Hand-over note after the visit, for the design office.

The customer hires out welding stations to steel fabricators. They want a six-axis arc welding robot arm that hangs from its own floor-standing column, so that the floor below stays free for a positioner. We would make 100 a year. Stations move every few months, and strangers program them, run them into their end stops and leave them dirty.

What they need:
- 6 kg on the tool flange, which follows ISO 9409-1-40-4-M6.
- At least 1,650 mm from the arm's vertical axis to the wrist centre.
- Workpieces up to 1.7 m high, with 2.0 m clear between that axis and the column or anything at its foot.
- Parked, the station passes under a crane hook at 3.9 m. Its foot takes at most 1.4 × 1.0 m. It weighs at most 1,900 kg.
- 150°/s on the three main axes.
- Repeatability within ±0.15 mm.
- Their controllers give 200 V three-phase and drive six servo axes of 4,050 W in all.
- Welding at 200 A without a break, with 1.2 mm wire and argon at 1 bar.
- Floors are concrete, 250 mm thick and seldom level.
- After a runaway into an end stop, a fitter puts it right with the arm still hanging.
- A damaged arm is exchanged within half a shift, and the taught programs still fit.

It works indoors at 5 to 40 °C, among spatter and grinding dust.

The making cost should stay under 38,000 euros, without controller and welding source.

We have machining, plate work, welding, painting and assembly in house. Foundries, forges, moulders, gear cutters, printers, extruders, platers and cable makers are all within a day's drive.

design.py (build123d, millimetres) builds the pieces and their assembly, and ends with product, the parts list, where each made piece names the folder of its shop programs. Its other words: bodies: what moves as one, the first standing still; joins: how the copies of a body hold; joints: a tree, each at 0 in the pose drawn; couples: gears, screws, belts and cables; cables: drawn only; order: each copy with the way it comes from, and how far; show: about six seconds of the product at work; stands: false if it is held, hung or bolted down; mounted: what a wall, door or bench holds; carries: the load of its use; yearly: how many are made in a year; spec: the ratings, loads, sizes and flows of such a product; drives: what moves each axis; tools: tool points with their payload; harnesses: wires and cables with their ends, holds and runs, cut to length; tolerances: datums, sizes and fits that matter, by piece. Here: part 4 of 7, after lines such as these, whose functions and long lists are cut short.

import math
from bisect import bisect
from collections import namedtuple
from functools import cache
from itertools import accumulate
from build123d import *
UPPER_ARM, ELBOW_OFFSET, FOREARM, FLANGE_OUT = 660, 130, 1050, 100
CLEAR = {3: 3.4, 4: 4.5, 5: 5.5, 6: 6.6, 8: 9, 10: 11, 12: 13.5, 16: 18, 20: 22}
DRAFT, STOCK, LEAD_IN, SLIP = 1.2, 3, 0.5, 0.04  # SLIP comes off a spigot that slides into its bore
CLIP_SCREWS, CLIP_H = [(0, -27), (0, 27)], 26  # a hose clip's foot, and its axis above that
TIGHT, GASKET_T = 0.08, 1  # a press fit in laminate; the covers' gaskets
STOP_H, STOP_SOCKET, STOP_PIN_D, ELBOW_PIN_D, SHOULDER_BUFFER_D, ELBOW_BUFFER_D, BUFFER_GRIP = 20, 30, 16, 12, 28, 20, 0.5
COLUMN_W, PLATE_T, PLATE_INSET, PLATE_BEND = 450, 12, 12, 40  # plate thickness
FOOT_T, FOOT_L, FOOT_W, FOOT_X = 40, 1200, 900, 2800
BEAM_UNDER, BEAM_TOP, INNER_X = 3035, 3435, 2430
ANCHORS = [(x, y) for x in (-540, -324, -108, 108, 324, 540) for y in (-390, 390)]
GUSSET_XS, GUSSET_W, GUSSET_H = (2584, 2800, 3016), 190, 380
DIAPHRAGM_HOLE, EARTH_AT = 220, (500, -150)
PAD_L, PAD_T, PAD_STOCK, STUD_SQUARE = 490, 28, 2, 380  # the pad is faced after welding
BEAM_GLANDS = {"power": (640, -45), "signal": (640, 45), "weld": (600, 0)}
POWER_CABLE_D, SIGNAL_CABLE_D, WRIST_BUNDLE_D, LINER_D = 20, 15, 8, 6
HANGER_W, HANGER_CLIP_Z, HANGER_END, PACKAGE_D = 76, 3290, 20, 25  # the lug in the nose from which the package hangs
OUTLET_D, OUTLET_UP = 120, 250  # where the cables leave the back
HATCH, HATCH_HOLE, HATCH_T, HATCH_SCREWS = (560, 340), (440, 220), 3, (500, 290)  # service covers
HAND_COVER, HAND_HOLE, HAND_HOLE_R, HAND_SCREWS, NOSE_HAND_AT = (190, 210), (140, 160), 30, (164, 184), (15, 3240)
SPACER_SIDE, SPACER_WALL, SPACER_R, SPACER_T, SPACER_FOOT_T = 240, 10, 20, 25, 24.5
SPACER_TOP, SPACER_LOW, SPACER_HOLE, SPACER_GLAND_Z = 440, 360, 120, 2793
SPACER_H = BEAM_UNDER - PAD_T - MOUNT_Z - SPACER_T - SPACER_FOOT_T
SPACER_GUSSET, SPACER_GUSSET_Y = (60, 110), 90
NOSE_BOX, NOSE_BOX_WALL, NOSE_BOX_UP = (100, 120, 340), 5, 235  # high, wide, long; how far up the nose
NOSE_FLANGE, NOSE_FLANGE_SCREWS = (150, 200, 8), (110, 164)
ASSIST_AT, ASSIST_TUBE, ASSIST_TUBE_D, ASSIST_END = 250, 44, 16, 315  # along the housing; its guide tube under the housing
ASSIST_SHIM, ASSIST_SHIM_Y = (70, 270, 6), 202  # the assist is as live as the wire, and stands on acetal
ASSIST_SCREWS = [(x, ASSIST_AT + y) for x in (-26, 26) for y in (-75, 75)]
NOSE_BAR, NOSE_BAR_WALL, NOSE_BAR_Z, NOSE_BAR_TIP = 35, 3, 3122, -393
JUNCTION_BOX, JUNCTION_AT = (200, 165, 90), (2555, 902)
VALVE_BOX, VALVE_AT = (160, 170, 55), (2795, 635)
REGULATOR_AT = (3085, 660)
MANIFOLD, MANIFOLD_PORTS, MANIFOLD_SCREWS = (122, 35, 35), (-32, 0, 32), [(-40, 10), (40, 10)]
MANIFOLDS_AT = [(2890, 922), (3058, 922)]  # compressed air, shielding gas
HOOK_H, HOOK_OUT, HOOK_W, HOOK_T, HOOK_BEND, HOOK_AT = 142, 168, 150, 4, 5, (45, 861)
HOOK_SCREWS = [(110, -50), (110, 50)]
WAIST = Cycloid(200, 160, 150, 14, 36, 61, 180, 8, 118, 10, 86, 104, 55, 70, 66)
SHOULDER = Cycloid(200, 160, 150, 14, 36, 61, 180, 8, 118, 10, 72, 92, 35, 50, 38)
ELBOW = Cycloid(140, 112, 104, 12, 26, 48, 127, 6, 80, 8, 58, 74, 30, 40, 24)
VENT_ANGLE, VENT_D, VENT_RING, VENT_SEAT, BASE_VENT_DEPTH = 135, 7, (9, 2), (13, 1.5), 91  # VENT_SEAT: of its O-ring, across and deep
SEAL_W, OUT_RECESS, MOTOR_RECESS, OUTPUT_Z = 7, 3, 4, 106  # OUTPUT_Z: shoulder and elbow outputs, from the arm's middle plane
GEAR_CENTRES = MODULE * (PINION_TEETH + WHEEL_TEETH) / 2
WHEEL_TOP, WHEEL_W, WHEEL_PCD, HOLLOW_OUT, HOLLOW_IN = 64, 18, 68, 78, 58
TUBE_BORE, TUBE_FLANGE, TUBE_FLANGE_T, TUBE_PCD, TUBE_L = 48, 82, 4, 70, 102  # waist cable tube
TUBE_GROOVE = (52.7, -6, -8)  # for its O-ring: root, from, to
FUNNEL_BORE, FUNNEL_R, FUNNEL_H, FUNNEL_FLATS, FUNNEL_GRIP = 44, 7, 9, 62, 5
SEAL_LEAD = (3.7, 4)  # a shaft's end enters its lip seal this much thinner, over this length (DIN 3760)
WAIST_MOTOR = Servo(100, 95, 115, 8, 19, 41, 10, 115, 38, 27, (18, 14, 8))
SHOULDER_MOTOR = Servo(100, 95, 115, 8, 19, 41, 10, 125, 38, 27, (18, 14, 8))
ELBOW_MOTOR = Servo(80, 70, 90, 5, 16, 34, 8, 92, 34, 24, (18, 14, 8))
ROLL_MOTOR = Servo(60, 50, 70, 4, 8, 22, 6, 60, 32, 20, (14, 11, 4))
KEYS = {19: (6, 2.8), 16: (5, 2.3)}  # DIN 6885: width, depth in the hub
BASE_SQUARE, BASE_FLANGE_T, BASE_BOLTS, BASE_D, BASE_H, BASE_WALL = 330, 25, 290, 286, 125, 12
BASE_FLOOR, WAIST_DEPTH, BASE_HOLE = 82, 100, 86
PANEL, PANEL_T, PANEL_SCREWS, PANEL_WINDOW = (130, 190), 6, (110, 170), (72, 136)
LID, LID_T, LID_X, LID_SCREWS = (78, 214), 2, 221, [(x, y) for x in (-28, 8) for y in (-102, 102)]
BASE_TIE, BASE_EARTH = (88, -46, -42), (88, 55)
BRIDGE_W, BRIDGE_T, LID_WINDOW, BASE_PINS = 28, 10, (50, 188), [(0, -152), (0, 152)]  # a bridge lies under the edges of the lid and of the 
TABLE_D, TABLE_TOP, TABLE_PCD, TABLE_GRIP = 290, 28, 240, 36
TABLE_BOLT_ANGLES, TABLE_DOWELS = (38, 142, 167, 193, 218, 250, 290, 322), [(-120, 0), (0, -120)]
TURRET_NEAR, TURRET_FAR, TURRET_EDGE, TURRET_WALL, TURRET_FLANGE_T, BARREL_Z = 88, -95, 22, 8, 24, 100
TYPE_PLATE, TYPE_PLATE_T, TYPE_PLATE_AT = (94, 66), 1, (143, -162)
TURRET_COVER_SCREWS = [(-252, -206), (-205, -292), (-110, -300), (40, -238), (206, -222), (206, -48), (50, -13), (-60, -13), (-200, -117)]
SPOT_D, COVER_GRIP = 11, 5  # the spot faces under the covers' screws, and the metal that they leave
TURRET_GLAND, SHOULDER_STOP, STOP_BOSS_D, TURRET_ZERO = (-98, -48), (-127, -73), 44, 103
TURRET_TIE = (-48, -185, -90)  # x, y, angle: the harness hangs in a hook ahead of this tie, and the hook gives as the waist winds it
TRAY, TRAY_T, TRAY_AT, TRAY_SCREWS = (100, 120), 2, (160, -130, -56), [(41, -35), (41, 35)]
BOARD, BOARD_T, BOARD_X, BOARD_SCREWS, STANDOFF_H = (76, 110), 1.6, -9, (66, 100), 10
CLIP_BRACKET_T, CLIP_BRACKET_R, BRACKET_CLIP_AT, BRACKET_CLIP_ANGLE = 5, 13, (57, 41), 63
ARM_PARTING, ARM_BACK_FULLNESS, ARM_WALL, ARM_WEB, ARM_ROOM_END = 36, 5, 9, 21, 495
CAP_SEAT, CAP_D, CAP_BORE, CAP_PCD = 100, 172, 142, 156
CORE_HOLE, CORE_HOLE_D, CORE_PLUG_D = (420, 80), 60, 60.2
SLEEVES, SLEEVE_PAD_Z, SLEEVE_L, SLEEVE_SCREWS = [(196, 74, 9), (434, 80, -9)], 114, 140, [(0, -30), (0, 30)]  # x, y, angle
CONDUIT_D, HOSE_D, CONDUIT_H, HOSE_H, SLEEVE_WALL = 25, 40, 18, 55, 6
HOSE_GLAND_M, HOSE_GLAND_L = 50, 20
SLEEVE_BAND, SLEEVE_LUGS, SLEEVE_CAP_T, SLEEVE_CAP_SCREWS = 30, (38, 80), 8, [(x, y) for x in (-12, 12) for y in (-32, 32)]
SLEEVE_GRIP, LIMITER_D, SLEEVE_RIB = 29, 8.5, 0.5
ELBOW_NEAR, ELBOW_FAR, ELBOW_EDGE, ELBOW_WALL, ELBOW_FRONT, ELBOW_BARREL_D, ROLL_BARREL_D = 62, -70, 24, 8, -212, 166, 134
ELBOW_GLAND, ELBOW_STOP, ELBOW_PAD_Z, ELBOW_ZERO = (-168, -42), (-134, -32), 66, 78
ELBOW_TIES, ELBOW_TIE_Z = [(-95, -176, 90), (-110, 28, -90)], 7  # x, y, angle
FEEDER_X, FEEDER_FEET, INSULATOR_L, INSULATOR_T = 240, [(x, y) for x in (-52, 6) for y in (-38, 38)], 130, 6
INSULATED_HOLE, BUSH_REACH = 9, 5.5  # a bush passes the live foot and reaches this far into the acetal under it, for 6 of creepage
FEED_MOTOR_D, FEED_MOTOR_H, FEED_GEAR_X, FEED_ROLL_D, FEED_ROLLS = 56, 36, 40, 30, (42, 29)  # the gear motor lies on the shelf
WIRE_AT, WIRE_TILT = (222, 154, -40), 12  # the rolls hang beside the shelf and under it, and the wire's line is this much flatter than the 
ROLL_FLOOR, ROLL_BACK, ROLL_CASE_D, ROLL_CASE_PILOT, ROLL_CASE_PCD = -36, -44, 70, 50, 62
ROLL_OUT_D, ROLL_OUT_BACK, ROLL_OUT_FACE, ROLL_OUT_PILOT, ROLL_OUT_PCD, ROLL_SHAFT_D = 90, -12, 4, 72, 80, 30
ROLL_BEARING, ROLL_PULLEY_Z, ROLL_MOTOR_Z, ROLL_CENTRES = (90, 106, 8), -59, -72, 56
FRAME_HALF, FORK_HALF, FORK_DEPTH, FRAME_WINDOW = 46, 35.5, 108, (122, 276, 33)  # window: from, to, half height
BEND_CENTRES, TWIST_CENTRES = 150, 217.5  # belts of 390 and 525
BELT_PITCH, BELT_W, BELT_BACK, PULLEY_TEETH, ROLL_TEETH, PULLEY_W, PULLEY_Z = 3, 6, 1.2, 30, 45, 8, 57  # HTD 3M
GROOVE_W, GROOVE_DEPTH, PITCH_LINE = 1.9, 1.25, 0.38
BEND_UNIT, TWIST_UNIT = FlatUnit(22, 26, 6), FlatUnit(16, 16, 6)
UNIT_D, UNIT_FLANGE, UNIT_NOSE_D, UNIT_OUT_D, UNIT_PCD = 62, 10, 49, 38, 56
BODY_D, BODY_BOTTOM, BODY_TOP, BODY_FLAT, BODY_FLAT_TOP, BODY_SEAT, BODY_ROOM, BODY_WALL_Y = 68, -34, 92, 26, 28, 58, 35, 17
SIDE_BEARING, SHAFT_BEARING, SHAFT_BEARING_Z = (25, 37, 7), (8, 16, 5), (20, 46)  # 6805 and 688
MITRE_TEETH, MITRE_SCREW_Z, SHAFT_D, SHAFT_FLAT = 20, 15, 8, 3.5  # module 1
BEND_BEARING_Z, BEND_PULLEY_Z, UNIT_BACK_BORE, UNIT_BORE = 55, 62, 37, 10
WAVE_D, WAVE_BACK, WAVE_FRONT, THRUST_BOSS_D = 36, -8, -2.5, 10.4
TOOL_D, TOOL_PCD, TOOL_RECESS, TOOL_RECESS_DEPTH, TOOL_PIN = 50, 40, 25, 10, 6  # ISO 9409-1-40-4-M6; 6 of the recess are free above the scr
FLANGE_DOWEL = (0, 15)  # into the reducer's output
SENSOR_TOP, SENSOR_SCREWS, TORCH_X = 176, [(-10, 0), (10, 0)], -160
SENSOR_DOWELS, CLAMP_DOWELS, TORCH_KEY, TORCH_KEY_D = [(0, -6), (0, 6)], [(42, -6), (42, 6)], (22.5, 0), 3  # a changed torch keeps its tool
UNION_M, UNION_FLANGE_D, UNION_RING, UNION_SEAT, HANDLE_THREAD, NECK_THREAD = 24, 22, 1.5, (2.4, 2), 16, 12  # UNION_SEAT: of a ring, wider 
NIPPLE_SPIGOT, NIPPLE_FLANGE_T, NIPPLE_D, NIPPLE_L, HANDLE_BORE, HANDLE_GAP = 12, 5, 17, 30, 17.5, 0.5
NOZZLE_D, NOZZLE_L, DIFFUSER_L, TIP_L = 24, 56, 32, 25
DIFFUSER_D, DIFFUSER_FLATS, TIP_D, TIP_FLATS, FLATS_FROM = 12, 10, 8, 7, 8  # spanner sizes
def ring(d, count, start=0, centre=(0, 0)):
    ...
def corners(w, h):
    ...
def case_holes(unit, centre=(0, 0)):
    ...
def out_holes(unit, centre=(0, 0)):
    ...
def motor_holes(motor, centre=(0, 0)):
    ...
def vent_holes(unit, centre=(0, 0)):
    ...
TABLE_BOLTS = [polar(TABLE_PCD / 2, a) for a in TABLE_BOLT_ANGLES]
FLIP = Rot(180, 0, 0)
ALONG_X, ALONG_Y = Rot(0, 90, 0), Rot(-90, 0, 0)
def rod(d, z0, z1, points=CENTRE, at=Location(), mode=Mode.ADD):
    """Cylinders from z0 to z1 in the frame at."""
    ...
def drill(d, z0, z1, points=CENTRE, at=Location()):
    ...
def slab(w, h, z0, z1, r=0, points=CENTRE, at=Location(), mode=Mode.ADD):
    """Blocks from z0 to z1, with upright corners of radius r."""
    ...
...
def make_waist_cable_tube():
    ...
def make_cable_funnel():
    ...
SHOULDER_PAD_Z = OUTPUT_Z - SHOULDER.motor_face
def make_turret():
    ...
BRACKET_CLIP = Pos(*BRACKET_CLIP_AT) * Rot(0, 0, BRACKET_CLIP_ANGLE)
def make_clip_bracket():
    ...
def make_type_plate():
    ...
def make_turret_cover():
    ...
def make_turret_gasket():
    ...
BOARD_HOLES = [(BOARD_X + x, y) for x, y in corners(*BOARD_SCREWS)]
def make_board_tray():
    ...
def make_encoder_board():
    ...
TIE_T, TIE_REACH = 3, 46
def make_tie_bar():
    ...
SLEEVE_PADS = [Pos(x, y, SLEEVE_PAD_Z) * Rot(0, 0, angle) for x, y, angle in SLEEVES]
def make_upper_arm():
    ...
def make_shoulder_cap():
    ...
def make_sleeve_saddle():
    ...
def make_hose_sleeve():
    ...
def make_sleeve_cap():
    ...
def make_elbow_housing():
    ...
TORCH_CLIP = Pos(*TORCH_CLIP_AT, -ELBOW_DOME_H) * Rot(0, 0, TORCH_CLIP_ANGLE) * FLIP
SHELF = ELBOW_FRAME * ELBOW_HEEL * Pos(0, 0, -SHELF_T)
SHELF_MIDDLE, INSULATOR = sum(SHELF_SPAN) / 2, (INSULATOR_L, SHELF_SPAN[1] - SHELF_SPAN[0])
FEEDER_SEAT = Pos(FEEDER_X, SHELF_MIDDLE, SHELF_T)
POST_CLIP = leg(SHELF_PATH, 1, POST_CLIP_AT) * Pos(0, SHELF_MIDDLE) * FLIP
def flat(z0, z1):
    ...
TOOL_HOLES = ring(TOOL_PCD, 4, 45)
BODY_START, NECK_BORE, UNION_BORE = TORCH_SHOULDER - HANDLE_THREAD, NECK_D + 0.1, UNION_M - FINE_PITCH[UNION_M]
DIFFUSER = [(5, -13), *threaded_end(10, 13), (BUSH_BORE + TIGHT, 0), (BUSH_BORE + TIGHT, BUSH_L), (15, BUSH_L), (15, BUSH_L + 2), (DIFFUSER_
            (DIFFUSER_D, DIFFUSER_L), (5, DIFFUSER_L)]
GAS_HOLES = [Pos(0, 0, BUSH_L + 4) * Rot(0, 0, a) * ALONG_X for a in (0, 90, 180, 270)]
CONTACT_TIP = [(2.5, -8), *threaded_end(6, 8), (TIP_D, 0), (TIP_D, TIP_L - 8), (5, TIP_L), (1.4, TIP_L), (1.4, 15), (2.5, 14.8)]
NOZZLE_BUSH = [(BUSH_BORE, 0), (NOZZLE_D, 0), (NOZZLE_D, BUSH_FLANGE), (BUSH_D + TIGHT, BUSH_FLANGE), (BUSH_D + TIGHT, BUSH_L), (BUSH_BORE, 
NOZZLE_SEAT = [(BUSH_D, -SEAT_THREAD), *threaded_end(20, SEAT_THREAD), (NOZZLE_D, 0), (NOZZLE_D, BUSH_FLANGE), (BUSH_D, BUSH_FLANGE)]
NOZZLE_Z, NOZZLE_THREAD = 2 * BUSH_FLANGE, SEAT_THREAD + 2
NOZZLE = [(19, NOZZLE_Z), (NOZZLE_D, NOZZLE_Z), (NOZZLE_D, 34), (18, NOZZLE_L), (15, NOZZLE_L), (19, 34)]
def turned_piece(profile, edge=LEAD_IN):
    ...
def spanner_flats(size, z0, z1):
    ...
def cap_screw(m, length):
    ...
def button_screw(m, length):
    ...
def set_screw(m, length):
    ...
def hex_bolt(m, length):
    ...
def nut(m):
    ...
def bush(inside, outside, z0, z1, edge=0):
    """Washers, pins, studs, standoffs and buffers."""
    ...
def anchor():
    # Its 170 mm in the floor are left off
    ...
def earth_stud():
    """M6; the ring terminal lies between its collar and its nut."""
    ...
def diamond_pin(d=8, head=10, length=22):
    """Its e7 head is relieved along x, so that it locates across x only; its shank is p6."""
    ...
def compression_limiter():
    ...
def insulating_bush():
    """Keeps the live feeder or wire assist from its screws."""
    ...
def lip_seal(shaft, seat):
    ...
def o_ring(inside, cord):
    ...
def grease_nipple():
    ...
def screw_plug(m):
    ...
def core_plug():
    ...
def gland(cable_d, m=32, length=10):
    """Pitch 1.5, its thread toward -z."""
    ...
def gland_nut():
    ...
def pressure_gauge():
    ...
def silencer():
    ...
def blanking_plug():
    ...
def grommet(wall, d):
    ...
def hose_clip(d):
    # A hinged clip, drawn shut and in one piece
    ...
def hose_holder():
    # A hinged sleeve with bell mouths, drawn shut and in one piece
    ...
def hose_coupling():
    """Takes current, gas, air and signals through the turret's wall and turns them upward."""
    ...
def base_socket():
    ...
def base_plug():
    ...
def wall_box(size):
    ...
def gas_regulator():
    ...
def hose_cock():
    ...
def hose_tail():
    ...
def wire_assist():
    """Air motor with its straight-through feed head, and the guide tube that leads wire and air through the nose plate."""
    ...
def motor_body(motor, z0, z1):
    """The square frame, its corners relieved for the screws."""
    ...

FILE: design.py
def rotor_profile(motor, play):
    """Shaft, magnet drum, brake disc and encoder disc; with play, the room that they turn in."""
    d, drum, disc = motor.shaft_d + play / 5, 0.54 * motor.side + 2 * play, 0.6 * motor.side + 2 * play
    brake, encoder = -motor.stator - motor.brake / 2, -motor.stator - motor.brake - motor.encoder / 2
    front, back = play - 0.18 * motor.stator, -play - 0.86 * motor.stator
    return [(0, motor.shaft), (d, motor.shaft), (d, front), (drum, front), (drum, back), (d, back), (d, brake + 2 + play), (disc, brake + 2 + play),
            (disc, brake - 2 - play), (d, brake - 2 - play), (d, encoder + 1 + play), (disc, encoder + 1 + play), (disc, encoder - play), (0, encoder - play)]


def power_socket(motor):
    return Pos(motor.side / 2 + motor.socket[2], 0, 12 - motor.stator) * ALONG_X


def encoder_socket(motor):
    return Pos(motor.side / 2 + 3, 0, -motor.stator - motor.brake - motor.encoder / 2) * ALONG_X


@cache
def motor_stator(motor):
    with BuildPart() as part:
        motor_body(motor, -motor.stator, -motor.flange)
        slab(motor.side, motor.side, -motor.flange, 0, motor.side / 10)
        turn([(0, 0), (motor.pilot_d - SLIP, 0), (motor.pilot_d - SLIP, 2), (motor.pilot_d - 1, 2.5), (0, 2.5)])
        slab(motor.socket[1], motor.socket[0], -motor.socket[2] - 1, 0, at=power_socket(motor))
        slab(motor.socket[1] - 3, motor.socket[0] - 3, -motor.socket[2] - 2, 0, at=power_socket(motor), mode=Mode.SUBTRACT)
        turn(rotor_profile(motor, 0.4), mode=Mode.SUBTRACT)
        drill(CLEAR[motor.m], -motor.flange, 0, motor_holes(motor))
    return part.part


@cache
def motor_brake(motor):
    with BuildPart() as part:
        motor_body(motor, -motor.stator - motor.brake, -motor.stator)
        turn(rotor_profile(motor, 0.4), mode=Mode.SUBTRACT)
    return part.part


@cache
def motor_encoder(motor):
    top = -motor.stator - motor.brake
    with BuildPart() as part:
        turn([(0, top), (0.85 * motor.side, top), (0.85 * motor.side, top - motor.encoder), (0, top - motor.encoder)], 1)
        slab(11, 14, -0.1 * motor.side - 5, 0, at=encoder_socket(motor))
        slab(8, 11, -6, 0, at=encoder_socket(motor), mode=Mode.SUBTRACT)
        turn(rotor_profile(motor, 0.4), mode=Mode.SUBTRACT)
    return part.part


@cache
def motor_rotor(motor):
    with BuildPart() as part:
        turn(rotor_profile(motor, 0), 0.3)
        if motor.shaft_d in KEYS:
            w, depth = KEYS[motor.shaft_d]
            slab(w, w - SLIP, 9, motor.shaft - 2, points=[(motor.shaft_d / 2 + depth - 0.3 - w / 2, 0)])
        else:
            flat(6, motor.shaft)
    return part.part


def cycloid_carrier(unit, play):
    """The output carrier with the ridge of its main bearings."""
    d = unit.out_d - SLIP + play
    return [(0, 0), (d - 1, 0), (d, -0.5), (d, -12), (d + 4, -14), (d + 4, -20), (d, -22), (d, -unit.end), (0, -unit.end)]


@cache
def cycloid_case(unit):
    pilot, groove = unit.pilot_d - SLIP, -unit.seat - 8
    with BuildPart() as part:
        turn([(0, -5), (unit.pilot_d + 2, -5), (unit.pilot_d + 2, -unit.flange), (unit.case_d, -unit.flange), (unit.case_d, -unit.seat), (pilot, -unit.seat),
              (pilot, -unit.end), (0, -unit.end)], LEAD_IN)
        turn([(unit.pilot_d - 3.2, groove - 1.4), (pilot, groove - 1.4), (pilot, groove + 1.4), (unit.pilot_d - 3.2, groove + 1.4)], mode=Mode.SUBTRACT)
        turn(cycloid_carrier(unit, 0.1), mode=Mode.SUBTRACT)
        drill(CLEAR[unit.case_m], -unit.flange, -unit.seat, case_holes(unit))
    return part.part


def input_profile(unit, play):
    """The hollow shaft of the waist, or the input gear that takes a motor's shaft."""
    if unit is WAIST:
        d, top, bottom, (less, lead) = HOLLOW_OUT - SLIP + play, -14, -WHEEL_TOP - 3, (1, 1)
    else:
        d, top, bottom, (less, lead) = unit.seal_in + play, -18, MOTOR_RECESS + 1 - unit.motor_face, SEAL_LEAD
    return [(0, top + play), (d, top + play), (d, top - 6), (d + 6, top - 9), (d + 6, top - 17), (d, top - 20), (d, bottom + lead), (d - less, bottom), (0, bottom)]


def cycloid_output(unit):
    with BuildPart() as part:
        turn(cycloid_carrier(unit, 0))
        turn(input_profile(unit, 0.1), mode=Mode.SUBTRACT)
        drill(unit.out_m, 0, -2 * unit.out_m, out_holes(unit))
        drill(VENT_D, 0, -unit.end, vent_holes(unit))  # the grease's way through the gearing
        if unit is WAIST:
            turn([(0, 0), (unit.seal_in + 1.6, 0), (unit.seal_in + 0.1, -2), (unit.seal_in + 0.1, -20), (0, -20)], mode=Mode.SUBTRACT)  # with a lead-in for the O-ring
            drill(4, 0, -8, TUBE_SCREWS + FUNNEL_SCREWS)
    return part.part


def cycloid_input(unit, motor):
    with BuildPart() as part:
        turn(input_profile(unit, 0))
        if unit is WAIST:
            drill(HOLLOW_IN, 0, -unit.floor)
            drill(5, -WHEEL_TOP - 3, 7 - WHEEL_TOP, ring(WHEEL_PCD, 6))
        else:
            drill(motor.shaft_d + SLIP, -unit.motor_face, motor.shaft + 2 - unit.motor_face)
            keyway(motor.shaft_d, -unit.motor_face, motor.shaft - unit.motor_face)
    return part.part


def roll_shaft_profile(play):
    d = ROLL_SHAFT_D + play
    return [(0, ROLL_PULLEY_Z - 1), (d, ROLL_PULLEY_Z - 1), (d, -32 - play), (48 + play, -32 - play), (48 + play, -22 + play), (d, -22 + play), (d, play - 2), (0, play - 2)]


def roll_case_profile(play):
    """The circular spline and, at the front, the inner ring of the crossed roller bearing."""
    return [(0, ROLL_FLOOR - 6), (ROLL_CASE_PILOT - SLIP, ROLL_FLOOR - 6), (ROLL_CASE_PILOT - SLIP, ROLL_FLOOR), (ROLL_CASE_D, ROLL_FLOOR), (ROLL_CASE_D, ROLL_OUT_BACK - 1),
            (64 + play, ROLL_OUT_BACK - 1), (64 + play, -10), (70 + play, -7), (64 + play, -4), (64 + play, play - 2), (0, play - 2)]


def roll_case():
    with BuildPart() as part:
        turn(roll_case_profile(0), LEAD_IN)
        turn(roll_shaft_profile(0.1), mode=Mode.SUBTRACT)
        drill(4, ROLL_FLOOR, ROLL_FLOOR + 10, ring(ROLL_CASE_PCD, 8, 22.5))
    return part.part


def roll_output():
    with BuildPart() as part:
        turn([(20, ROLL_OUT_BACK), (ROLL_OUT_D - 0.2, ROLL_OUT_BACK), (ROLL_OUT_D - 0.2, ROLL_OUT_FACE), (ROLL_OUT_PILOT - SLIP, ROLL_OUT_FACE), (ROLL_OUT_PILOT - SLIP, 7), (20, 7)], LEAD_IN)
        turn(roll_case_profile(0.1), mode=Mode.SUBTRACT)
        drill(CLEAR[4], ROLL_OUT_BACK, ROLL_OUT_FACE, ring(ROLL_OUT_PCD, 12))
    return part.part


def roll_input():
    with BuildPart() as part:
        turn(roll_shaft_profile(0), LEAD_IN)
        drill(21, ROLL_PULLEY_Z - 1, 0)
        slab(4, 12, ROLL_PULLEY_Z - 1, ROLL_PULLEY_Z + PULLEY_W, points=[(ROLL_SHAFT_D / 2 + 1.5, 0)], mode=Mode.SUBTRACT)
    return part.part


def flat_output_profile(unit, play):
    d = UNIT_OUT_D - SLIP + play
    return [(0, -2 - play), (d, -2 - play), (d, 4), (d + 6, 7), (d, 10), (d, unit.nose - 0.5), (d - 1, unit.nose), (0, unit.nose)]


def flat_case(unit):
    """z = 0 is the front of the flange, and the output looks toward +z."""
    with BuildPart() as part:
        turn([(0, -UNIT_FLANGE), (UNIT_D - SLIP, -UNIT_FLANGE), (UNIT_D - SLIP, 0), (UNIT_NOSE_D - SLIP, 0), (UNIT_NOSE_D - SLIP, unit.nose - 3), (0, unit.nose - 3)], LEAD_IN)
        turn(flat_output_profile(unit, 0.1), mode=Mode.SUBTRACT)
        drill(UNIT_BACK_BORE, -UNIT_FLANGE, 0)
        drill(CLEAR[3], -UNIT_FLANGE, 0, ring(UNIT_PCD, 6))
    return part.part


def flat_output(unit):
    with BuildPart() as part:
        turn(flat_output_profile(unit, 0))
        drill(4, unit.nose, unit.nose - 11, ring(unit.out_pcd, unit.out_count))
        if unit is TWIST_UNIT:
            drill(4, unit.nose, unit.nose - 5, [FLANGE_DOWEL])
        else:
            drill(UNIT_BORE, -UNIT_FLANGE, unit.nose)
    return part.part


def wave_generator(shoulder):
    """Its boss is ordered to reach the shoulder on its shaft."""
    with BuildPart() as part:
        rod(WAVE_D, WAVE_BACK, WAVE_FRONT)
        rod(THRUST_BOSS_D, shoulder, WAVE_BACK)
        drill(SHAFT_D + SLIP, shoulder, WAVE_FRONT)
        slab(2, 6, WAVE_BACK, WAVE_FRONT, points=[(SHAFT_FLAT + 1.02, 0)])
    return part.part


@cache
def mitre_gear():
    """Module 1; the cones' apex is the origin. The boss behind its hub takes the thrust to the bearing's inner ring."""
    r, back = MITRE_TEETH / 2, SHAFT_BEARING_Z[0]
    tooth = [(-1.6, -0.9), (-0.5, -0.84), (0, -0.7), (1, -0.26), (1, 0.26), (0, 0.7), (-0.5, 0.84), (-1.6, 0.9)]
    ends = [Plane((r * k, 0, r * k), x_dir=(1, 0, -1), z_dir=(1, 0, 1)) * Wire.make_polygon([(x * k, y * k) for x, y in tooth]) for k in (0.72, 0.99)]
    with BuildPart() as part:
        turn([(SHAFT_D, 7.6), (12.75, 7.6), (18.2, 10.9), (16, 12), (16, back - 1.5), (THRUST_BOSS_D, back - 1.5), (THRUST_BOSS_D, back), (SHAFT_D, back)])
        with PolarLocations(0, MITRE_TEETH):
            add(Solid.make_loft(ends, ruled=True))
        drill(3, 0, 9, at=Pos(0, 0, MITRE_SCREW_Z) * ALONG_X)
    return part.part


def pulley_d(teeth):
    return round(teeth * BELT_PITCH / math.pi - 2 * PITCH_LINE, 2)


PULLEY_SCREW = Pos(0, 0, 4.5) * ALONG_X


@cache
def pulley(teeth=PULLEY_TEETH, shaft_d=SHAFT_D):
    """With a flange on one side; a belt's two pulleys have theirs on opposite sides."""
    d = pulley_d(teeth)
    with BuildPart() as part:
        turn([(shaft_d, 0), (round(d) + 4, 0), (round(d) + 4, 1), (d, 1), (d, PULLEY_W), (shaft_d, PULLEY_W)], 0.3)
        with BuildSketch(Plane.XY.offset(1)):
            with PolarLocations(d / 2 - GROOVE_DEPTH + 2, teeth):
                SlotOverall(4, GROOVE_W)
        extrude(amount=PULLEY_W, mode=Mode.SUBTRACT)
        drill(3, 0, d / 2, at=PULLEY_SCREW)
    return part.part


def belt(teeth, centres):
    # Its back only, without the teeth
    wheels = [(0, 0, pulley_d(teeth) / 2), (centres, 0, pulley_d(PULLEY_TEETH) / 2)]
    with BuildPart() as part:
        extrude(outline(wheels, -BELT_BACK), BELT_W)
        extrude(outline(wheels, -0.02), BELT_W, mode=Mode.SUBTRACT)
    return part.part


def hose_nipple():
    """Crimped on the bared leads and the gas hose of the torch hose; its flange carries the current, its bore the gas and the liner."""
    spigot = NIPPLE_SPIGOT - 0.1
    return turned_piece([(7, -12), (spigot, -12), (spigot, 0), (UNION_FLANGE_D, 0), (UNION_FLANGE_D, NIPPLE_FLANGE_T), (NIPPLE_D, NIPPLE_FLANGE_T),
                         (NIPPLE_D, NIPPLE_L), (7, NIPPLE_L)], 0.3)


def gas_diffuser():
    with BuildPart() as part:
        turn(DIFFUSER, 0.4)
        drill(6, DIFFUSER_L, DIFFUSER_L - 10)
        spanner_flats(DIFFUSER_FLATS, DIFFUSER_L - FLATS_FROM, DIFFUSER_L)
        for at in GAS_HOLES:
            drill(2, 0, 6, at=at)
    return part.part


def contact_tip():
    with BuildPart() as part:
        turn(CONTACT_TIP)
        spanner_flats(TIP_FLATS, FLATS_FROM, TIP_L)
    return part.part


def nozzle_bush():
    return turned_piece(NOZZLE_BUSH, 0.4)


def nozzle_seat():
    return turned_piece(NOZZLE_SEAT, 0.4)


def gas_nozzle():
    with BuildPart() as part:
        turn(NOZZLE, 0.4)
        drill(20, 0, NOZZLE_Z + NOZZLE_THREAD)
    return part.part


def shock_sensor():
    with BuildPart() as part:
        turn([(0, FLANGE_OUT - 3), (TOOL_RECESS - SLIP, FLANGE_OUT - 3), (TOOL_RECESS - SLIP, FLANGE_OUT), (52, FLANGE_OUT), (52, 112), (46, 116), (46, 148),
              (54, 152), (54, 168), (44, 170), (44, SENSOR_TOP), (0, SENSOR_TOP)], LEAD_IN)
        drill(CLEAR[6], FLANGE_OUT, SENSOR_TOP, TOOL_HOLES)
        for angle in (45, 135, 225, 315):
            slots(22, 11, FLANGE_OUT + 9, SENSOR_TOP, [(TOOL_PCD / 2 + 5.5, 0)], at=Rot(0, 0, angle))
        drill(TOOL_PIN + 0.1, FLANGE_OUT, FLANGE_OUT + 6, [(TOOL_PCD / 2, 0)])
        drill(5, SENSOR_TOP, SENSOR_TOP - 13, SENSOR_SCREWS, SENSOR_HEAD)
        drill(4, SENSOR_TOP, SENSOR_TOP - 7, SENSOR_DOWELS, SENSOR_HEAD)
    return part.part


# The wire feeder. FEEDER is its foot; FEED lies between its four rolls, with x against the wire's way and z toward the viewer
FEEDER = SHELF * FEEDER_SEAT * Pos(0, 0, INSULATOR_T)
FEED = SHELF * Pos(*WIRE_AT) * SIDE * Rot(0, 0, -WIRE_TILT)
FEED_SHAFT = FEEDER * Pos(FEED_GEAR_X, 0, FEED_MOTOR_H)
FEED_FACE, FEED_BACK, FEED_END = -8, -22, 46
FEED_INLET, FEED_OUTLET, FEED_SUPPLY = Pos(72, 0) * ALONG_X, Pos(-120, 0) * ALONG_X * FLIP, Pos(-20, -12, WIRE_AT[1] - SHELF_MIDDLE) * ALONG_X
FEED_TERMINALS = [Pos(-195, -7, 46) * ALONG_X * FLIP, Pos(-92, -38, 46) * SIDE]
FEED_KNOBS, FEED_BLOCK_PINS = [(side * (FEED_END - 10), -33) for side in (-1, 1)], [(-68, -24), (-68, -4)]


def feeder_pins(points, at=Location(), mode=Mode.ADD):
    rod(6, FEED_FACE, FEED_FACE - 6, points, at, mode)
    rod(10, FEED_FACE - 6, FEED_FACE - 10, points, at, mode)


FEED_GEAR = tuple((FEED.inverse() * FEED_SHAFT).position)[:2]
FEED_GEAR_PINS = ring(24, 2, centre=FEED_GEAR)


def feeder_motor():
    """With its worm gear and foot."""
    d, gear = FEED_MOTOR_D, FEED_GEAR_X
    with BuildPart() as part:
        slab(*INSULATOR, 0, 6, 6)
        turn([(0, -70), (d - 8, -70), (d, -64), (d, 6), (d + 2, 6), (d + 2, gear - 20), (0, gear - 20)], at=Pos(0, 0, FEED_MOTOR_H) * ALONG_X)
        slab(50, 52, 0, FEED_MOTOR_H + 26, 6, [(gear, 0)])
        rod(40, 0, WIRE_AT[1] - SHELF_MIDDLE - FEED_FACE, at=Pos(gear, 0, FEED_MOTOR_H) * ALONG_Y)
        feeder_pins(FEED_GEAR_PINS, FEEDER.inverse() * FEED)
        drill(INSULATED_HOLE, 0, 6, FEEDER_FEET)
    return part.part


def feeder_plate():
    """The case of the gears that drive the rolls, with the wire's inlet."""
    with BuildPart() as part:
        extrude(Pos(0, 0, FEED_BACK) * outline([(-68, -26, 14), (FEED_END, -26, 14), (*FEED_GEAR, 28), (-68, -4, 14)]), FEED_FACE - FEED_BACK, dir=(0, 0, 1))
        slab(16, 22, FEED_FACE, 10, 3, [(FEED_END, 0)])
        rod(14, -26, 0, at=FEED_INLET)
        feeder_pins(FEED_GEAR_PINS + corners(*FEED_ROLLS) + FEED_KNOBS + FEED_BLOCK_PINS, mode=Mode.SUBTRACT)
    return part.part


def feeder_rolls():
    # Four rolls and the gear between them, drawn in one piece
    with BuildPart() as part:
        rod(FEED_ROLL_D, FEED_FACE, 6, corners(*FEED_ROLLS))
        rod(12, 6, 10, corners(*FEED_ROLLS))
        rod(FEED_ROLL_D - 6, FEED_FACE, -2, [(0, FEED_ROLLS[1] - 3)])
        feeder_pins(corners(*FEED_ROLLS))
    return part.part


def feeder_arms():
    """The two arms that press the idle rolls onto the wire, with their knobs."""
    with BuildPart() as part:
        slab(2 * FEED_END - 6, 10, FEED_FACE, 8, 2, [(0, -35)])
        rod(14, 8, 28, FEED_KNOBS)
        feeder_pins(FEED_KNOBS)
    return part.part


def feeder_block():
    """In an insulating case: takes current, gas and air from the package, and passes them into the torch hose; the gas valve is at its tip."""
    with BuildPart() as part:
        slab(59, 48, FEED_FACE, 86, 6, [(-FEED_END - 29.5, -14)])
        rod(30, -32, 0, at=FEED_OUTLET)
        rod(HOSE_D + 2, -27, 0, at=FEED_SUPPLY)
        slab(70, 24, 30, 62, 4, [(-135, -12)])
        rod(14, -26, 0, at=FEED_TERMINALS[0])
        feeder_pins(FEED_BLOCK_PINS)
    return part.part


# ======== Assembly

HATCHES = [*TOP_HATCHES, leg(BACK_PATH, 0) * BACK_HATCH]
HAND_HOLES = [NOSE_HAND, SPACER * SPACER_HAND]
NOSE_UNIT = NOSE_FACE * Pos(0, 0, NOSE_FLANGE[2])
AIR, GAS = MANIFOLDS = [NEAR_SIDE * Pos(*centre) for centre in MANIFOLDS_AT]
COCK_SEATS = [*(AIR * port for port in MANIFOLD_OUTLETS), GAS * MANIFOLD_OUTLETS[0]]
BEAM_EXITS = {name: Pos(x, y, BEAM_UNDER + PLATE_INSET) * FLIP for name, (x, y) in BEAM_GLANDS.items()}
OUTLET = leg(BACK_PATH, 0, OUTLET_UP) * FLIP
SPACER_ENTRY = Pos(SPACER_SIDE / 2, 0, SPACER_GLAND_Z) * ALONG_X
HOSE_GLANDS = [(BEAM_EXITS["weld"], PLATE_T), (SPACER_ENTRY, SPACER_WALL)]
ASSIST = NOSE_UNIT * NOSE_UNDER
PANEL_FACE = BASE * BASE_SLOPE * Pos(0, 0, GASKET_T + PANEL_T)
EARTH_STUDS = {"column": Pos(FOOT_X, 0, FOOT_T) * Pos(*EARTH_AT), "base": BASE * Pos(*BASE_EARTH, BASE_TIE[2])}
PINION = WAIST_DRIVE * Pos(GEAR_CENTRES, 0, 1 - WHEEL_TOP)
SHOULDER_OUTPUT, ELBOW_OUTPUT = (ARM * Pos(x, 0, OUT_RECESS) for x in (0, UPPER_ARM))
VENTS = [at * Pos(*vent_holes(unit)[0]) for at, unit in ((WAIST_DRIVE, WAIST), (SHOULDER_OUTPUT, SHOULDER), (ELBOW_OUTPUT, ELBOW))]
VENT_PLUGS = [BASE * BASE_VENT, *[at * Pos(0, 0, ARM_WEB - OUT_RECESS) for at in VENTS[1:]]]
FUNNELS = [WAIST_DRIVE * Pos(0, 0, TUBE_FLANGE_T), WAIST_DRIVE * Pos(0, 0, -WAIST.motor_face) * FLIP]
TRAY_FRAME = TURRET * Pos(*TRAY_AT) * FLIP
COUPLING, CLIP_BRACKET = TURRET * COUPLING_SEAT, TURRET * BRACKET_SEAT
STOPS = [WAIST_DRIVE * Pos(*WAIST_STOPS[0], -TABLE_TOP), TURRET * Pos(*SHOULDER_STOP, BARREL_Z), ELBOW_FRAME * Pos(*ELBOW_STOP, BARREL_Z)]
TURRET_LID, ELBOW_LID = TURRET * Pos(0, 0, TURRET_FAR - GASKET_T), ELBOW_FRAME * Pos(0, 0, ELBOW_FAR - GASKET_T)
SLEEVE_SEATS = [ARM * pad for pad in SLEEVE_PADS]
CLIPS = {"turret": CLIP_BRACKET * BRACKET_CLIP * Pos(0, 0, CLIP_BRACKET_T), "elbow": ELBOW_FRAME * ELBOW_ROOF,
         "torch": ELBOW_LID * TORCH_CLIP, "feeder": SHELF * POST_CLIP}
CONDUIT_GLANDS = [TURRET * Pos(*TURRET_GLAND, BARREL_Z), ELBOW_FRAME * Pos(*ELBOW_GLAND, ELBOW_PAD_Z)]
TIE_BARS = {
    "base": BASE * Pos(*BASE_TIE) * Rot(0, 0, 90),
    "turret": TURRET * Pos(*TURRET_TIE[:2], SHOULDER_PAD_Z) * Rot(0, 0, TURRET_TIE[2]) * FLIP,
    **{name: ELBOW_FRAME * Pos(x, y, ELBOW_TIE_Z) * Rot(0, 0, angle) * FLIP for name, (x, y, angle) in zip(("roll", "elbow"), ELBOW_TIES)},
}
MITRE = WRIST * Rot(0, 0, 180 / MITRE_TEETH)
PULLEYS = {
    "roll rotor": MOTOR_AT["Roll"] * Pos(0, 0, ROLL_MOTOR.shaft) * FLIP,
    "bend rotor": WRIST_FAR * Pos(BEND_CENTRES, 0, BEND_PULLEY_Z + PULLEY_W + 1) * FLIP,
    "twist rotor": WRIST * Pos(TWIST_CENTRES, 0, PULLEY_Z + PULLEY_W + 1) * FLIP,
    "bend input": WRIST_FAR * Pos(0, 0, BEND_PULLEY_Z),
    "mitre shaft": MITRE * Pos(0, 0, PULLEY_Z),
}
BEND_DRIVE = WRIST * Pos(0, 0, -FRAME_HALF)
TWIST_DRIVE = HAND * Pos(0, 0, BODY_SEAT + UNIT_FLANGE)
TORCH_INLET = TORCH * Pos(0, 0, BODY_START) * FLIP
TORCH_END = TORCH * NECK_TIP


def on(frame, z, points):
    return [frame * Pos(x, y, z) for x, y in points]


if __name__ == "__main__":
    assembly = Compound(children=[
        # ---- Column
        Pos(FOOT_X, 0, 0) * make_foot_plate(),  # Foot plate-1
        NEAR_SIDE * make_near_upright_side(),  # Near upright side-1
        FAR_SIDE * make_far_upright_side(),  # Far upright side-1
        NEAR_SIDE * make_jib_side(),  # Jib side-1
        FAR_SIDE * make_far_jib_side(),  # Far jib side-1
        Location() * make_top_plate(),  # Top plate-1
        HANGER * make_hose_hanger(),  # Hose hanger-1
        HANGER * hose_clip(PACKAGE_D),  # Hanger clip-1
        *[p * cap_screw(5, 16) for p in on(HANGER, 6, CLIP_SCREWS)],  # Hanger clip screw
        *[at * Pos(0, 0, PLATE_T) * make_lifting_pad() for at in LIFTS],  # Lifting pad
        *[at * FLIP * screw_plug(20) for at in LIFTS],  # Lifting plug
        Location() * make_under_plate(),  # Under plate-1
        leg(BACK_PATH, 0) * make_back_plate(),  # Back plate-1
        leg(FRONT_PATH, 0) * make_front_plate(),  # Front plate-1
        leg(NOSE_PATH, 0) * make_nose_plate(),  # Nose plate-1
        *[diaphragm_place(name) * ALONG_X * make_beam_diaphragm() for name in ("nose", "beam")],  # Beam diaphragm
        diaphragm_place("slope") * ALONG_X * make_slope_diaphragm(),  # Slope diaphragm-1
        diaphragm_place("knee") * ALONG_X * make_knee_diaphragm(),  # Knee diaphragm-1
        diaphragm_place("upright") * ALONG_X * make_upright_diaphragm(),  # Upright diaphragm-1
        *[Pos(x, side * COLUMN_W / 2, FOOT_T) * Rot(0, 0, side * 90) * SIDE * make_foot_gusset() for side in (-1, 1) for x in GUSSET_XS],  # Foot gusset
        Pos(0, 0, BEAM_UNDER - PAD_T) * make_nose_pad(),  # Nose pad-1
        BASE * Pos(0, 0, SPACER_FOOT_T + SPACER_H) * make_spacer_top(),  # Spacer top-1
        SPACER * make_spacer_tube(),  # Spacer tube-1
        BASE * make_spacer_foot(),  # Spacer foot-1
        *[BASE * Rot(0, 0, a) * Pos(SPACER_SIDE / 2, side * SPACER_GUSSET_Y, SPACER_FOOT_T + SPACER_H) * ALONG_Y * make_spacer_gusset() for a in (0, 180) for side in (-1, 1)],  # Spacer gusset
        *[p * anchor() for p in on(Pos(FOOT_X, 0, 0), 0, ANCHORS)],  # Anchor

        *[p * bush(0, 20, -130, 0, LEAD_IN) for p in on(Location(), BEAM_UNDER - 1, STUDS)],  # Spacer stud
        *[p * nut(20) for p in on(BASE, SPACER_FOOT_T + SPACER_H - 18, STUDS)],  # Spacer nut
        *[p * nut(20) for p in on(BASE, SPACER_FOOT_T + SPACER_H - 36, STUDS)],  # Spacer lock nut
        *[p * make_service_cover() for p in HATCHES],  # Service cover
        *[p * hex_bolt(8, 16) for hatch in HATCHES for p in on(hatch, HATCH_T, corners(*HATCH_SCREWS))],  # Service cover screw
        *[p * make_hand_hole_cover() for p in HAND_HOLES],  # Hand hole cover
        *[p * hex_bolt(8, 16) for at in HAND_HOLES for p in on(at, HATCH_T, corners(*HAND_SCREWS))],  # Hand hole screw
        Pos(NOSE_BAR_TIP, 0, NOSE_BAR_Z) * ALONG_X * make_nose_bar(),  # Nose bar-1
        NOSE_FACE * make_nose_flange(),  # Nose flange-1
        NOSE_UNIT * make_nose_housing(),  # Nose housing-1
        NOSE_UNIT * Pos(0, 0, NOSE_BOX[2]) * make_nose_end(),  # Nose end-1
        *[p * hex_bolt(8, 20) for p in on(NOSE_UNIT, 0, corners(*NOSE_FLANGE_SCREWS))],  # Nose flange screw
        NOSE_UNIT * NOSE_VENT * silencer(),  # Silencer-1
        NOSE_UNIT * NOSE_PLUG * blanking_plug(),  # Nose plug-1
        NOSE_UNIT * NOSE_SCREW * button_screw(5, 8),  # Nose housing screw-1
        NOSE_FACE * Pos(*GUIDE_HOLE) * grommet(PLATE_T, ASSIST_TUBE_D),  # Guide grommet-1
        ASSIST * make_assist_insulator(),  # Assist insulator-1
        ASSIST * wire_assist(),  # Wire assist-1
        ASSIST * ASSIST_INLET * make_wire_inlet(),  # Wire inlet-1
        *[p * insulating_bush() for p in on(ASSIST, ASSIST_SHIM[2], ASSIST_SCREWS)],  # Assist bush
        *[p * cap_screw(6, 20) for p in on(ASSIST, ASSIST_SHIM[2] + 8, ASSIST_SCREWS)],  # Wire assist screw
        HOOK * make_pendant_hook(),  # Pendant hook-1
        *[HOOK * Pos(0, y, 0) * SIDE * make_hook_cheek() for y in (-HOOK_W / 2, HOOK_W / 2 + HOOK_T)],  # Hook cheek
        *[p * cap_screw(6, 16) for p in on(HOOK, HOOK_T, HOOK_SCREWS)],  # Hook screw
        NEAR_SIDE * Pos(*JUNCTION_AT) * wall_box(JUNCTION_BOX),  # Junction box-1
        NEAR_SIDE * Pos(*VALVE_AT) * wall_box(VALVE_BOX),  # Valve box-1
        NEAR_SIDE * Pos(*REGULATOR_AT) * gas_regulator(),  # Gas regulator-1
        *[p * cap_screw(6, 16) for centre, points in WALL_FITTINGS for p in on(NEAR_SIDE * Pos(*centre), 4, points)],  # Fitting screw
        *[p * make_manifold() for p in MANIFOLDS],  # Manifold
        *[p * cap_screw(6, 45) for at in MANIFOLDS for p in on(at, MANIFOLD[2], MANIFOLD_SCREWS)],  # Manifold screw
        *[at * MANIFOLD_END * screw_plug(12) for at in MANIFOLDS],  # Manifold plug
        *[GAS * port * screw_plug(8) for port in (*MANIFOLD_OUTLETS[1:], GAUGE_PORT)],  # Port plug
        AIR * GAUGE_PORT * pressure_gauge(),  # Air gauge-1
        *[p * hose_cock() for p in COCK_SEATS],  # Hose cock
        *[at * MANIFOLD_REAR * hose_tail() for at in MANIFOLDS],  # Hose tail
        BEAM_EXITS["power"] * gland(POWER_CABLE_D),  # Power cable gland-1
        BEAM_EXITS["signal"] * gland(SIGNAL_CABLE_D),  # Signal cable gland-1
        *[at * gland(HOSE_D, HOSE_GLAND_M, HOSE_GLAND_L) for at, _ in HOSE_GLANDS],  # Hose gland
        *[at * Pos(0, 0, -wall) * FLIP * gland_nut() for at, wall in HOSE_GLANDS],  # Hose gland nut
        OUTLET * grommet(PLATE_T, OUTLET_D - 10),  # Outlet grommet-1
        *[at * earth_stud() for at in EARTH_STUDS.values()],  # Earth stud

        # ---- Base
        BASE * make_base(),  # Base-1
        *[p * hex_bolt(16, 50) for p in on(BASE * FLIP, BASE_FLANGE_T, corners(BASE_BOLTS, BASE_BOLTS))],  # Base bolt
        BASE * Pos(*BASE_PINS[0], -10) * bush(0, 8, 0, 24, LEAD_IN),  # Base dowel-1
        BASE * Pos(*BASE_PINS[1], -10) * Rot(0, 0, 90) * diamond_pin(),  # Base diamond pin-1
        BASE * Pos(LID_X, 0) * make_lid_gasket(),  # Lid gasket-1
        BASE * Pos(LID_X, 0, GASKET_T) * make_base_lid(),  # Base lid-1
        *[p * button_screw(4, 10) for p in on(BASE * Pos(LID_X, 0), GASKET_T + LID_T, LID_SCREWS)],  # Base lid screw
        BASE * BASE_SLOPE * make_connector_gasket(),  # Connector gasket-1
        PANEL_FACE * Pos(0, 0, -PANEL_T) * make_connector_plate(),  # Connector plate-1
        *[p * button_screw(4, 12) for p in on(PANEL_FACE, 0, corners(*PANEL_SCREWS))],  # Connector plate screw
        *[p * base_socket() for p in on(PANEL_FACE, 0, SOCKETS)],  # Base socket
        *[p * base_plug() for p in on(PANEL_FACE, 0, SOCKETS)],  # Base plug
        *[p * cap_screw(4, 10) for p in on(PANEL_FACE, 5, SOCKET_HOLES)],  # Socket screw
        TIE_BARS["base"] * make_tie_bar(),  # Tie bar-1
        TIE_BARS["turret"] * make_tie_bar(),  # Tie bar-2
        TIE_BARS["roll"] * make_tie_bar(),  # Tie bar-3
        TIE_BARS["elbow"] * make_tie_bar(),  # Tie bar-4
        *[p * cap_screw(5, 10) for p in on(TIE_BARS["base"], TIE_T, TIE_SCREWS)],  # Tie bar screw
        *[p * cap_screw(5, 10) for p in on(TIE_BARS["turret"], TIE_T, TIE_SCREWS)],  # Tie bar screw
        *[p * cap_screw(5, 10) for p in on(TIE_BARS["roll"], TIE_T, TIE_SCREWS)],  # Tie bar screw
        *[p * cap_screw(5, 10) for p in on(TIE_BARS["elbow"], TIE_T, TIE_SCREWS)],  # Tie bar screw

        # ---- Waist
        WAIST_DRIVE * cycloid_case(WAIST),  # Waist reducer case-1
        WAIST_DRIVE * cycloid_output(WAIST),  # Waist reducer output-1
        WAIST_DRIVE * cycloid_input(WAIST, WAIST_MOTOR),  # Waist reducer input-1
        WAIST_DRIVE * Pos(0, 0, -WAIST.seat - 8) * o_ring(156.5, 2),  # Waist O-ring-1
        WAIST_DRIVE * Pos(0, 0, -WAIST.floor - SEAL_W) * lip_seal(WAIST.seal_in, WAIST.seal_out),  # Waist lip seal-1
        *[p * cap_screw(8, 35) for p in on(WAIST_DRIVE, -WAIST.flange, case_holes(WAIST))],  # Waist case screw
        *[p * cap_screw(10, 35) for p in on(WAIST_DRIVE, WAIST_DEPTH - BASE_FLOOR, out_holes(WAIST))],  # Waist output screw
        WAIST_DRIVE * make_turntable(),  # Turntable-1
        WAIST_DRIVE * Pos(0, 0, -WHEEL_TOP) * make_waist_wheel(),  # Waist wheel-1
        *[p * cap_screw(5, 16) for p in on(WAIST_DRIVE * FLIP, WHEEL_TOP + 11, ring(WHEEL_PCD, 6))],  # Waist wheel screw
        PINION * make_waist_pinion(),  # Waist pinion-1
        PINION * PINION_SCREW * Pos(0, 0, 18) * set_screw(5, 6),  # Pinion set screw-1
        WAIST_DRIVE * make_waist_cable_tube(),  # Waist cable tube-1
        WAIST_DRIVE * Pos(0, 0, TUBE_GROOVE[1] - 1) * o_ring(52.5, 1.5),  # Tube O-ring-1
        *[p * cap_screw(4, 10) for p in on(WAIST_DRIVE, TUBE_FLANGE_T, TUBE_SCREWS)],  # Cable tube screw
        *[at * make_cable_funnel() for at in FUNNELS],  # Cable funnel
        *[p * cap_screw(4, 16) for p in on(FUNNELS[0], FUNNEL_GRIP, FUNNEL_SCREWS)],  # Upper funnel screw
        *[p * cap_screw(4, 10) for p in on(FUNNELS[1], FUNNEL_GRIP, FUNNEL_SCREWS)],  # Lower funnel screw
        MOTOR_AT["Waist"] * motor_stator(WAIST_MOTOR),  # Waist stator-1
        MOTOR_AT["Waist"] * Rot(0, 0, -90) * motor_rotor(WAIST_MOTOR),  # Waist rotor-1
        MOTOR_AT["Waist"] * motor_brake(WAIST_MOTOR),  # Waist brake-1
        MOTOR_AT["Waist"] * motor_encoder(WAIST_MOTOR),  # Waist encoder-1
        *[p * cap_screw(8, 20) for p in on(MOTOR_AT["Waist"] * FLIP, WAIST_MOTOR.flange, motor_holes(WAIST_MOTOR))],  # Waist motor screw
        MOTOR_AT["Waist"] * Pos(0, 0, MOTOR_RECESS - 0.75) * o_ring(91, 2),  # Motor O-ring-1
        STOPS[0] * make_waist_stop_pin(),  # Waist stop pin-1
        STOPS[0] * Pos(0, 0, STOP_H) * cap_screw(6, 70),  # Waist stop screw-1
        BASE * Pos(0, 0, -BASE_H) * make_stop_plate(),  # Stop plate-1
        *[p * FLIP * cap_screw(12, 45) for p in on(BASE, -BASE_H, STOP_SCREWS)],  # Stop plate screw
        WAIST_DRIVE * WAIST_INLET * grease_nipple(),  # Grease nipple-1
        SHOULDER_DRIVE * SHOULDER_INLET * grease_nipple(),  # Grease nipple-2
        ELBOW_DRIVE * ELBOW_INLET * grease_nipple(),  # Grease nipple-3
        *[at * screw_plug(8) for at in VENT_PLUGS],  # Vent plug
        *[at * Pos(0, 0, VENT_SEAT[1] / 2) * o_ring(*VENT_RING) for at in VENTS],  # Vent O-ring

        # ---- Turret and shoulder
        TURRET * make_turret(),  # Turret-1
        TURRET * Pos(*TYPE_PLATE_AT, TURRET_NEAR) * make_type_plate(),  # Type plate-1
        WAIST_DRIVE * Pos(*TABLE_DOWELS[0], -WAIST.motor_face - 7) * bush(0, 8, 0, 16, LEAD_IN),  # Turret dowel-1
        WAIST_DRIVE * Pos(*TABLE_DOWELS[1], -WAIST.motor_face - 10) * Rot(0, 0, -45) * diamond_pin(),  # Turret diamond pin-1
        *[p * cap_screw(10, 50) for p in on(WAIST_DRIVE, TABLE_GRIP - WAIST.motor_face, TABLE_BOLTS)],  # Turret screw
        SHOULDER_DRIVE * cycloid_case(SHOULDER),  # Shoulder reducer case-1
        SHOULDER_OUTPUT * cycloid_output(SHOULDER),  # Shoulder reducer output-1
        SHOULDER_DRIVE * cycloid_input(SHOULDER, SHOULDER_MOTOR),  # Shoulder reducer input-1
        SHOULDER_DRIVE * Pos(0, 0, -SHOULDER.seat - 8) * o_ring(156.5, 2),  # Shoulder O-ring-1
        SHOULDER_DRIVE * Pos(0, 0, -SHOULDER.floor - SEAL_W) * lip_seal(SHOULDER.seal_in, SHOULDER.seal_out),  # Shoulder lip seal-1
        *[p * cap_screw(8, 35) for p in on(SHOULDER_DRIVE, -SHOULDER.flange, case_holes(SHOULDER))],  # Shoulder case screw
        *[p * bush(10.5, 20, 0, 2) for p in on(SHOULDER_OUTPUT, ARM_WEB - OUT_RECESS, out_holes(SHOULDER))],  # Shoulder output washer
        *[p * cap_screw(10, 35) for p in on(SHOULDER_OUTPUT, ARM_WEB - OUT_RECESS + 2, out_holes(SHOULDER))],  # Shoulder output screw
        MOTOR_AT["Shoulder"] * motor_stator(SHOULDER_MOTOR),  # Shoulder stator-1
        MOTOR_AT["Shoulder"] * motor_rotor(SHOULDER_MOTOR),  # Shoulder rotor-1
        MOTOR_AT["Shoulder"] * motor_brake(SHOULDER_MOTOR),  # Shoulder brake-1
        MOTOR_AT["Shoulder"] * motor_encoder(SHOULDER_MOTOR),  # Shoulder encoder-1
        *[p * cap_screw(8, 20) for p in on(MOTOR_AT["Shoulder"] * FLIP, SHOULDER_MOTOR.flange, motor_holes(SHOULDER_MOTOR))],  # Shoulder motor screw
        STOPS[1] * make_stop_pin(),  # Stop pin-1
        STOPS[2] * make_elbow_stop_pin(),  # Elbow stop pin-1
        STOPS[1] * bush(STOP_PIN_D - BUFFER_GRIP, SHOULDER_BUFFER_D, 0, STOP_H),  # Shoulder stop buffer-1
        STOPS[2] * bush(ELBOW_PIN_D - BUFFER_GRIP, ELBOW_BUFFER_D, 0, STOP_H),  # Elbow stop buffer-1
        STOPS[1] * Pos(0, 0, STOP_H) * cap_screw(6, 60),  # Stop screw-1
        STOPS[2] * Pos(0, 0, STOP_H) * cap_screw(6, 60),  # Stop screw-2
        CONDUIT_GLANDS[0] * gland(CONDUIT_D),  # Conduit gland-1
        CONDUIT_GLANDS[1] * gland(CONDUIT_D),  # Conduit gland-2
        TRAY_FRAME * make_board_tray(),  # Board tray-1
        *[p * cap_screw(5, 10) for p in on(TRAY_FRAME, TRAY_T, TRAY_SCREWS)],  # Tray screw
        *[p * bush(3, 4.2, 0, STANDOFF_H) for p in on(TRAY_FRAME, 0, BOARD_HOLES)],  # Board standoff
        TRAY_FRAME * Pos(BOARD_X, 0, STANDOFF_H) * make_encoder_board(),  # Encoder board-1
        *[p * cap_screw(3, 8) for p in on(TRAY_FRAME, STANDOFF_H + BOARD_T, BOARD_HOLES)],  # Board screw
        TURRET_LID * make_turret_gasket(),  # Turret gasket-1
        TURRET_LID * make_turret_cover(),  # Turret cover-1
        *[p * FLIP * button_screw(5, 16) for p in on(TURRET_LID, -COVER_GRIP, TURRET_COVER_SCREWS)],  # Turret cover screw
        COUPLING * hose_coupling(),  # Hose coupling-1
        TURRET * LINER_PORT * gland(LINER_D, 16),  # Liner gland-1
        CLIPS["turret"] * hose_holder(),  # Hose clip-1
        CLIP_BRACKET * make_clip_bracket(),  # Clip bracket-1
        *[p * cap_screw(5, 12) for p in on(CLIPS["turret"], 6, CLIP_SCREWS)],  # Turret clip screw
        CLIPS["elbow"] * hose_holder(),  # Hose clip-2
        CLIPS["feeder"] * hose_holder(),  # Hose clip-3
        *[p * cap_screw(5, 16) for p in on(COUPLING, 6, CLIP_SCREWS)],  # Hose clip screw
        *[p * cap_screw(5, 16) for p in on(CLIP_BRACKET, CLIP_BRACKET_T, CLIP_SCREWS)],  # Hose clip screw
        *[p * cap_screw(5, 16) for p in on(CLIPS["elbow"], 6, CLIP_SCREWS)],  # Hose clip screw
        *[p * cap_screw(5, 12) for p in on(CLIPS["feeder"], 6, CLIP_SCREWS)],  # Post clip screw

        # ---- Upper arm
        ARM * make_upper_arm(),  # Upper arm-1
        ARM * Pos(0, 0, CAP_SEAT) * make_shoulder_cap(),  # Shoulder cap-1
        *[p * button_screw(4, 12) for p in on(ARM, CAP_SEAT + 4, ring(CAP_PCD, 6, 30))],  # Shoulder cap screw
        ARM * Pos(*CORE_HOLE) * core_plug(),  # Core plug-1
        *[at * make_sleeve_saddle() for at in SLEEVE_SEATS],  # Sleeve saddle
        *[at * make_hose_sleeve() for at in SLEEVE_SEATS],  # Hose sleeve
        *[at * make_sleeve_cap() for at in SLEEVE_SEATS],  # Sleeve cap
        *[p * compression_limiter() for at in SLEEVE_SEATS for p in on(at, 0, SLEEVE_SCREWS)],  # Sleeve bush
        *[p * cap_screw(6, 40) for at in SLEEVE_SEATS for p in on(at, SLEEVE_GRIP + 1, SLEEVE_SCREWS)],  # Sleeve screw
        *[p * bush(4, 5, -8, 0) for at in SLEEVE_SEATS for p in on(at, HOSE_H, SLEEVE_CAP_SCREWS)],  # Sleeve insert
        *[p * cap_screw(4, 16) for at in SLEEVE_SEATS for p in on(at, HOSE_H + SLEEVE_CAP_T, SLEEVE_CAP_SCREWS)],  # Sleeve cap screw

        # ---- Elbow
        ELBOW_FRAME * make_elbow_housing(),  # Elbow housing-1
        ELBOW_DRIVE * cycloid_case(ELBOW),  # Elbow reducer case-1
        ELBOW_OUTPUT * cycloid_output(ELBOW),  # Elbow reducer output-1
        ELBOW_DRIVE * Rot(0, 0, 180) * cycloid_input(ELBOW, ELBOW_MOTOR),  # Elbow reducer input-1
        ELBOW_DRIVE * Pos(0, 0, -ELBOW.seat - 8) * o_ring(108.5, 2),  # Elbow O-ring-1
        ELBOW_DRIVE * Pos(0, 0, -ELBOW.floor - SEAL_W) * lip_seal(ELBOW.seal_in, ELBOW.seal_out),  # Elbow lip seal-1
        *[p * cap_screw(6, 25) for p in on(ELBOW_DRIVE, -ELBOW.flange, case_holes(ELBOW))],  # Elbow case screw
        *[p * bush(8.4, 16, 0, 1.6) for p in on(ELBOW_OUTPUT, ARM_WEB - OUT_RECESS, out_holes(ELBOW))],  # Elbow output washer
        *[p * cap_screw(8, 30) for p in on(ELBOW_OUTPUT, ARM_WEB - OUT_RECESS + 1.6, out_holes(ELBOW))],  # Elbow output screw
        MOTOR_AT["Elbow"] * motor_stator(ELBOW_MOTOR),  # Elbow stator-1
        MOTOR_AT["Elbow"] * motor_rotor(ELBOW_MOTOR),  # Elbow rotor-1
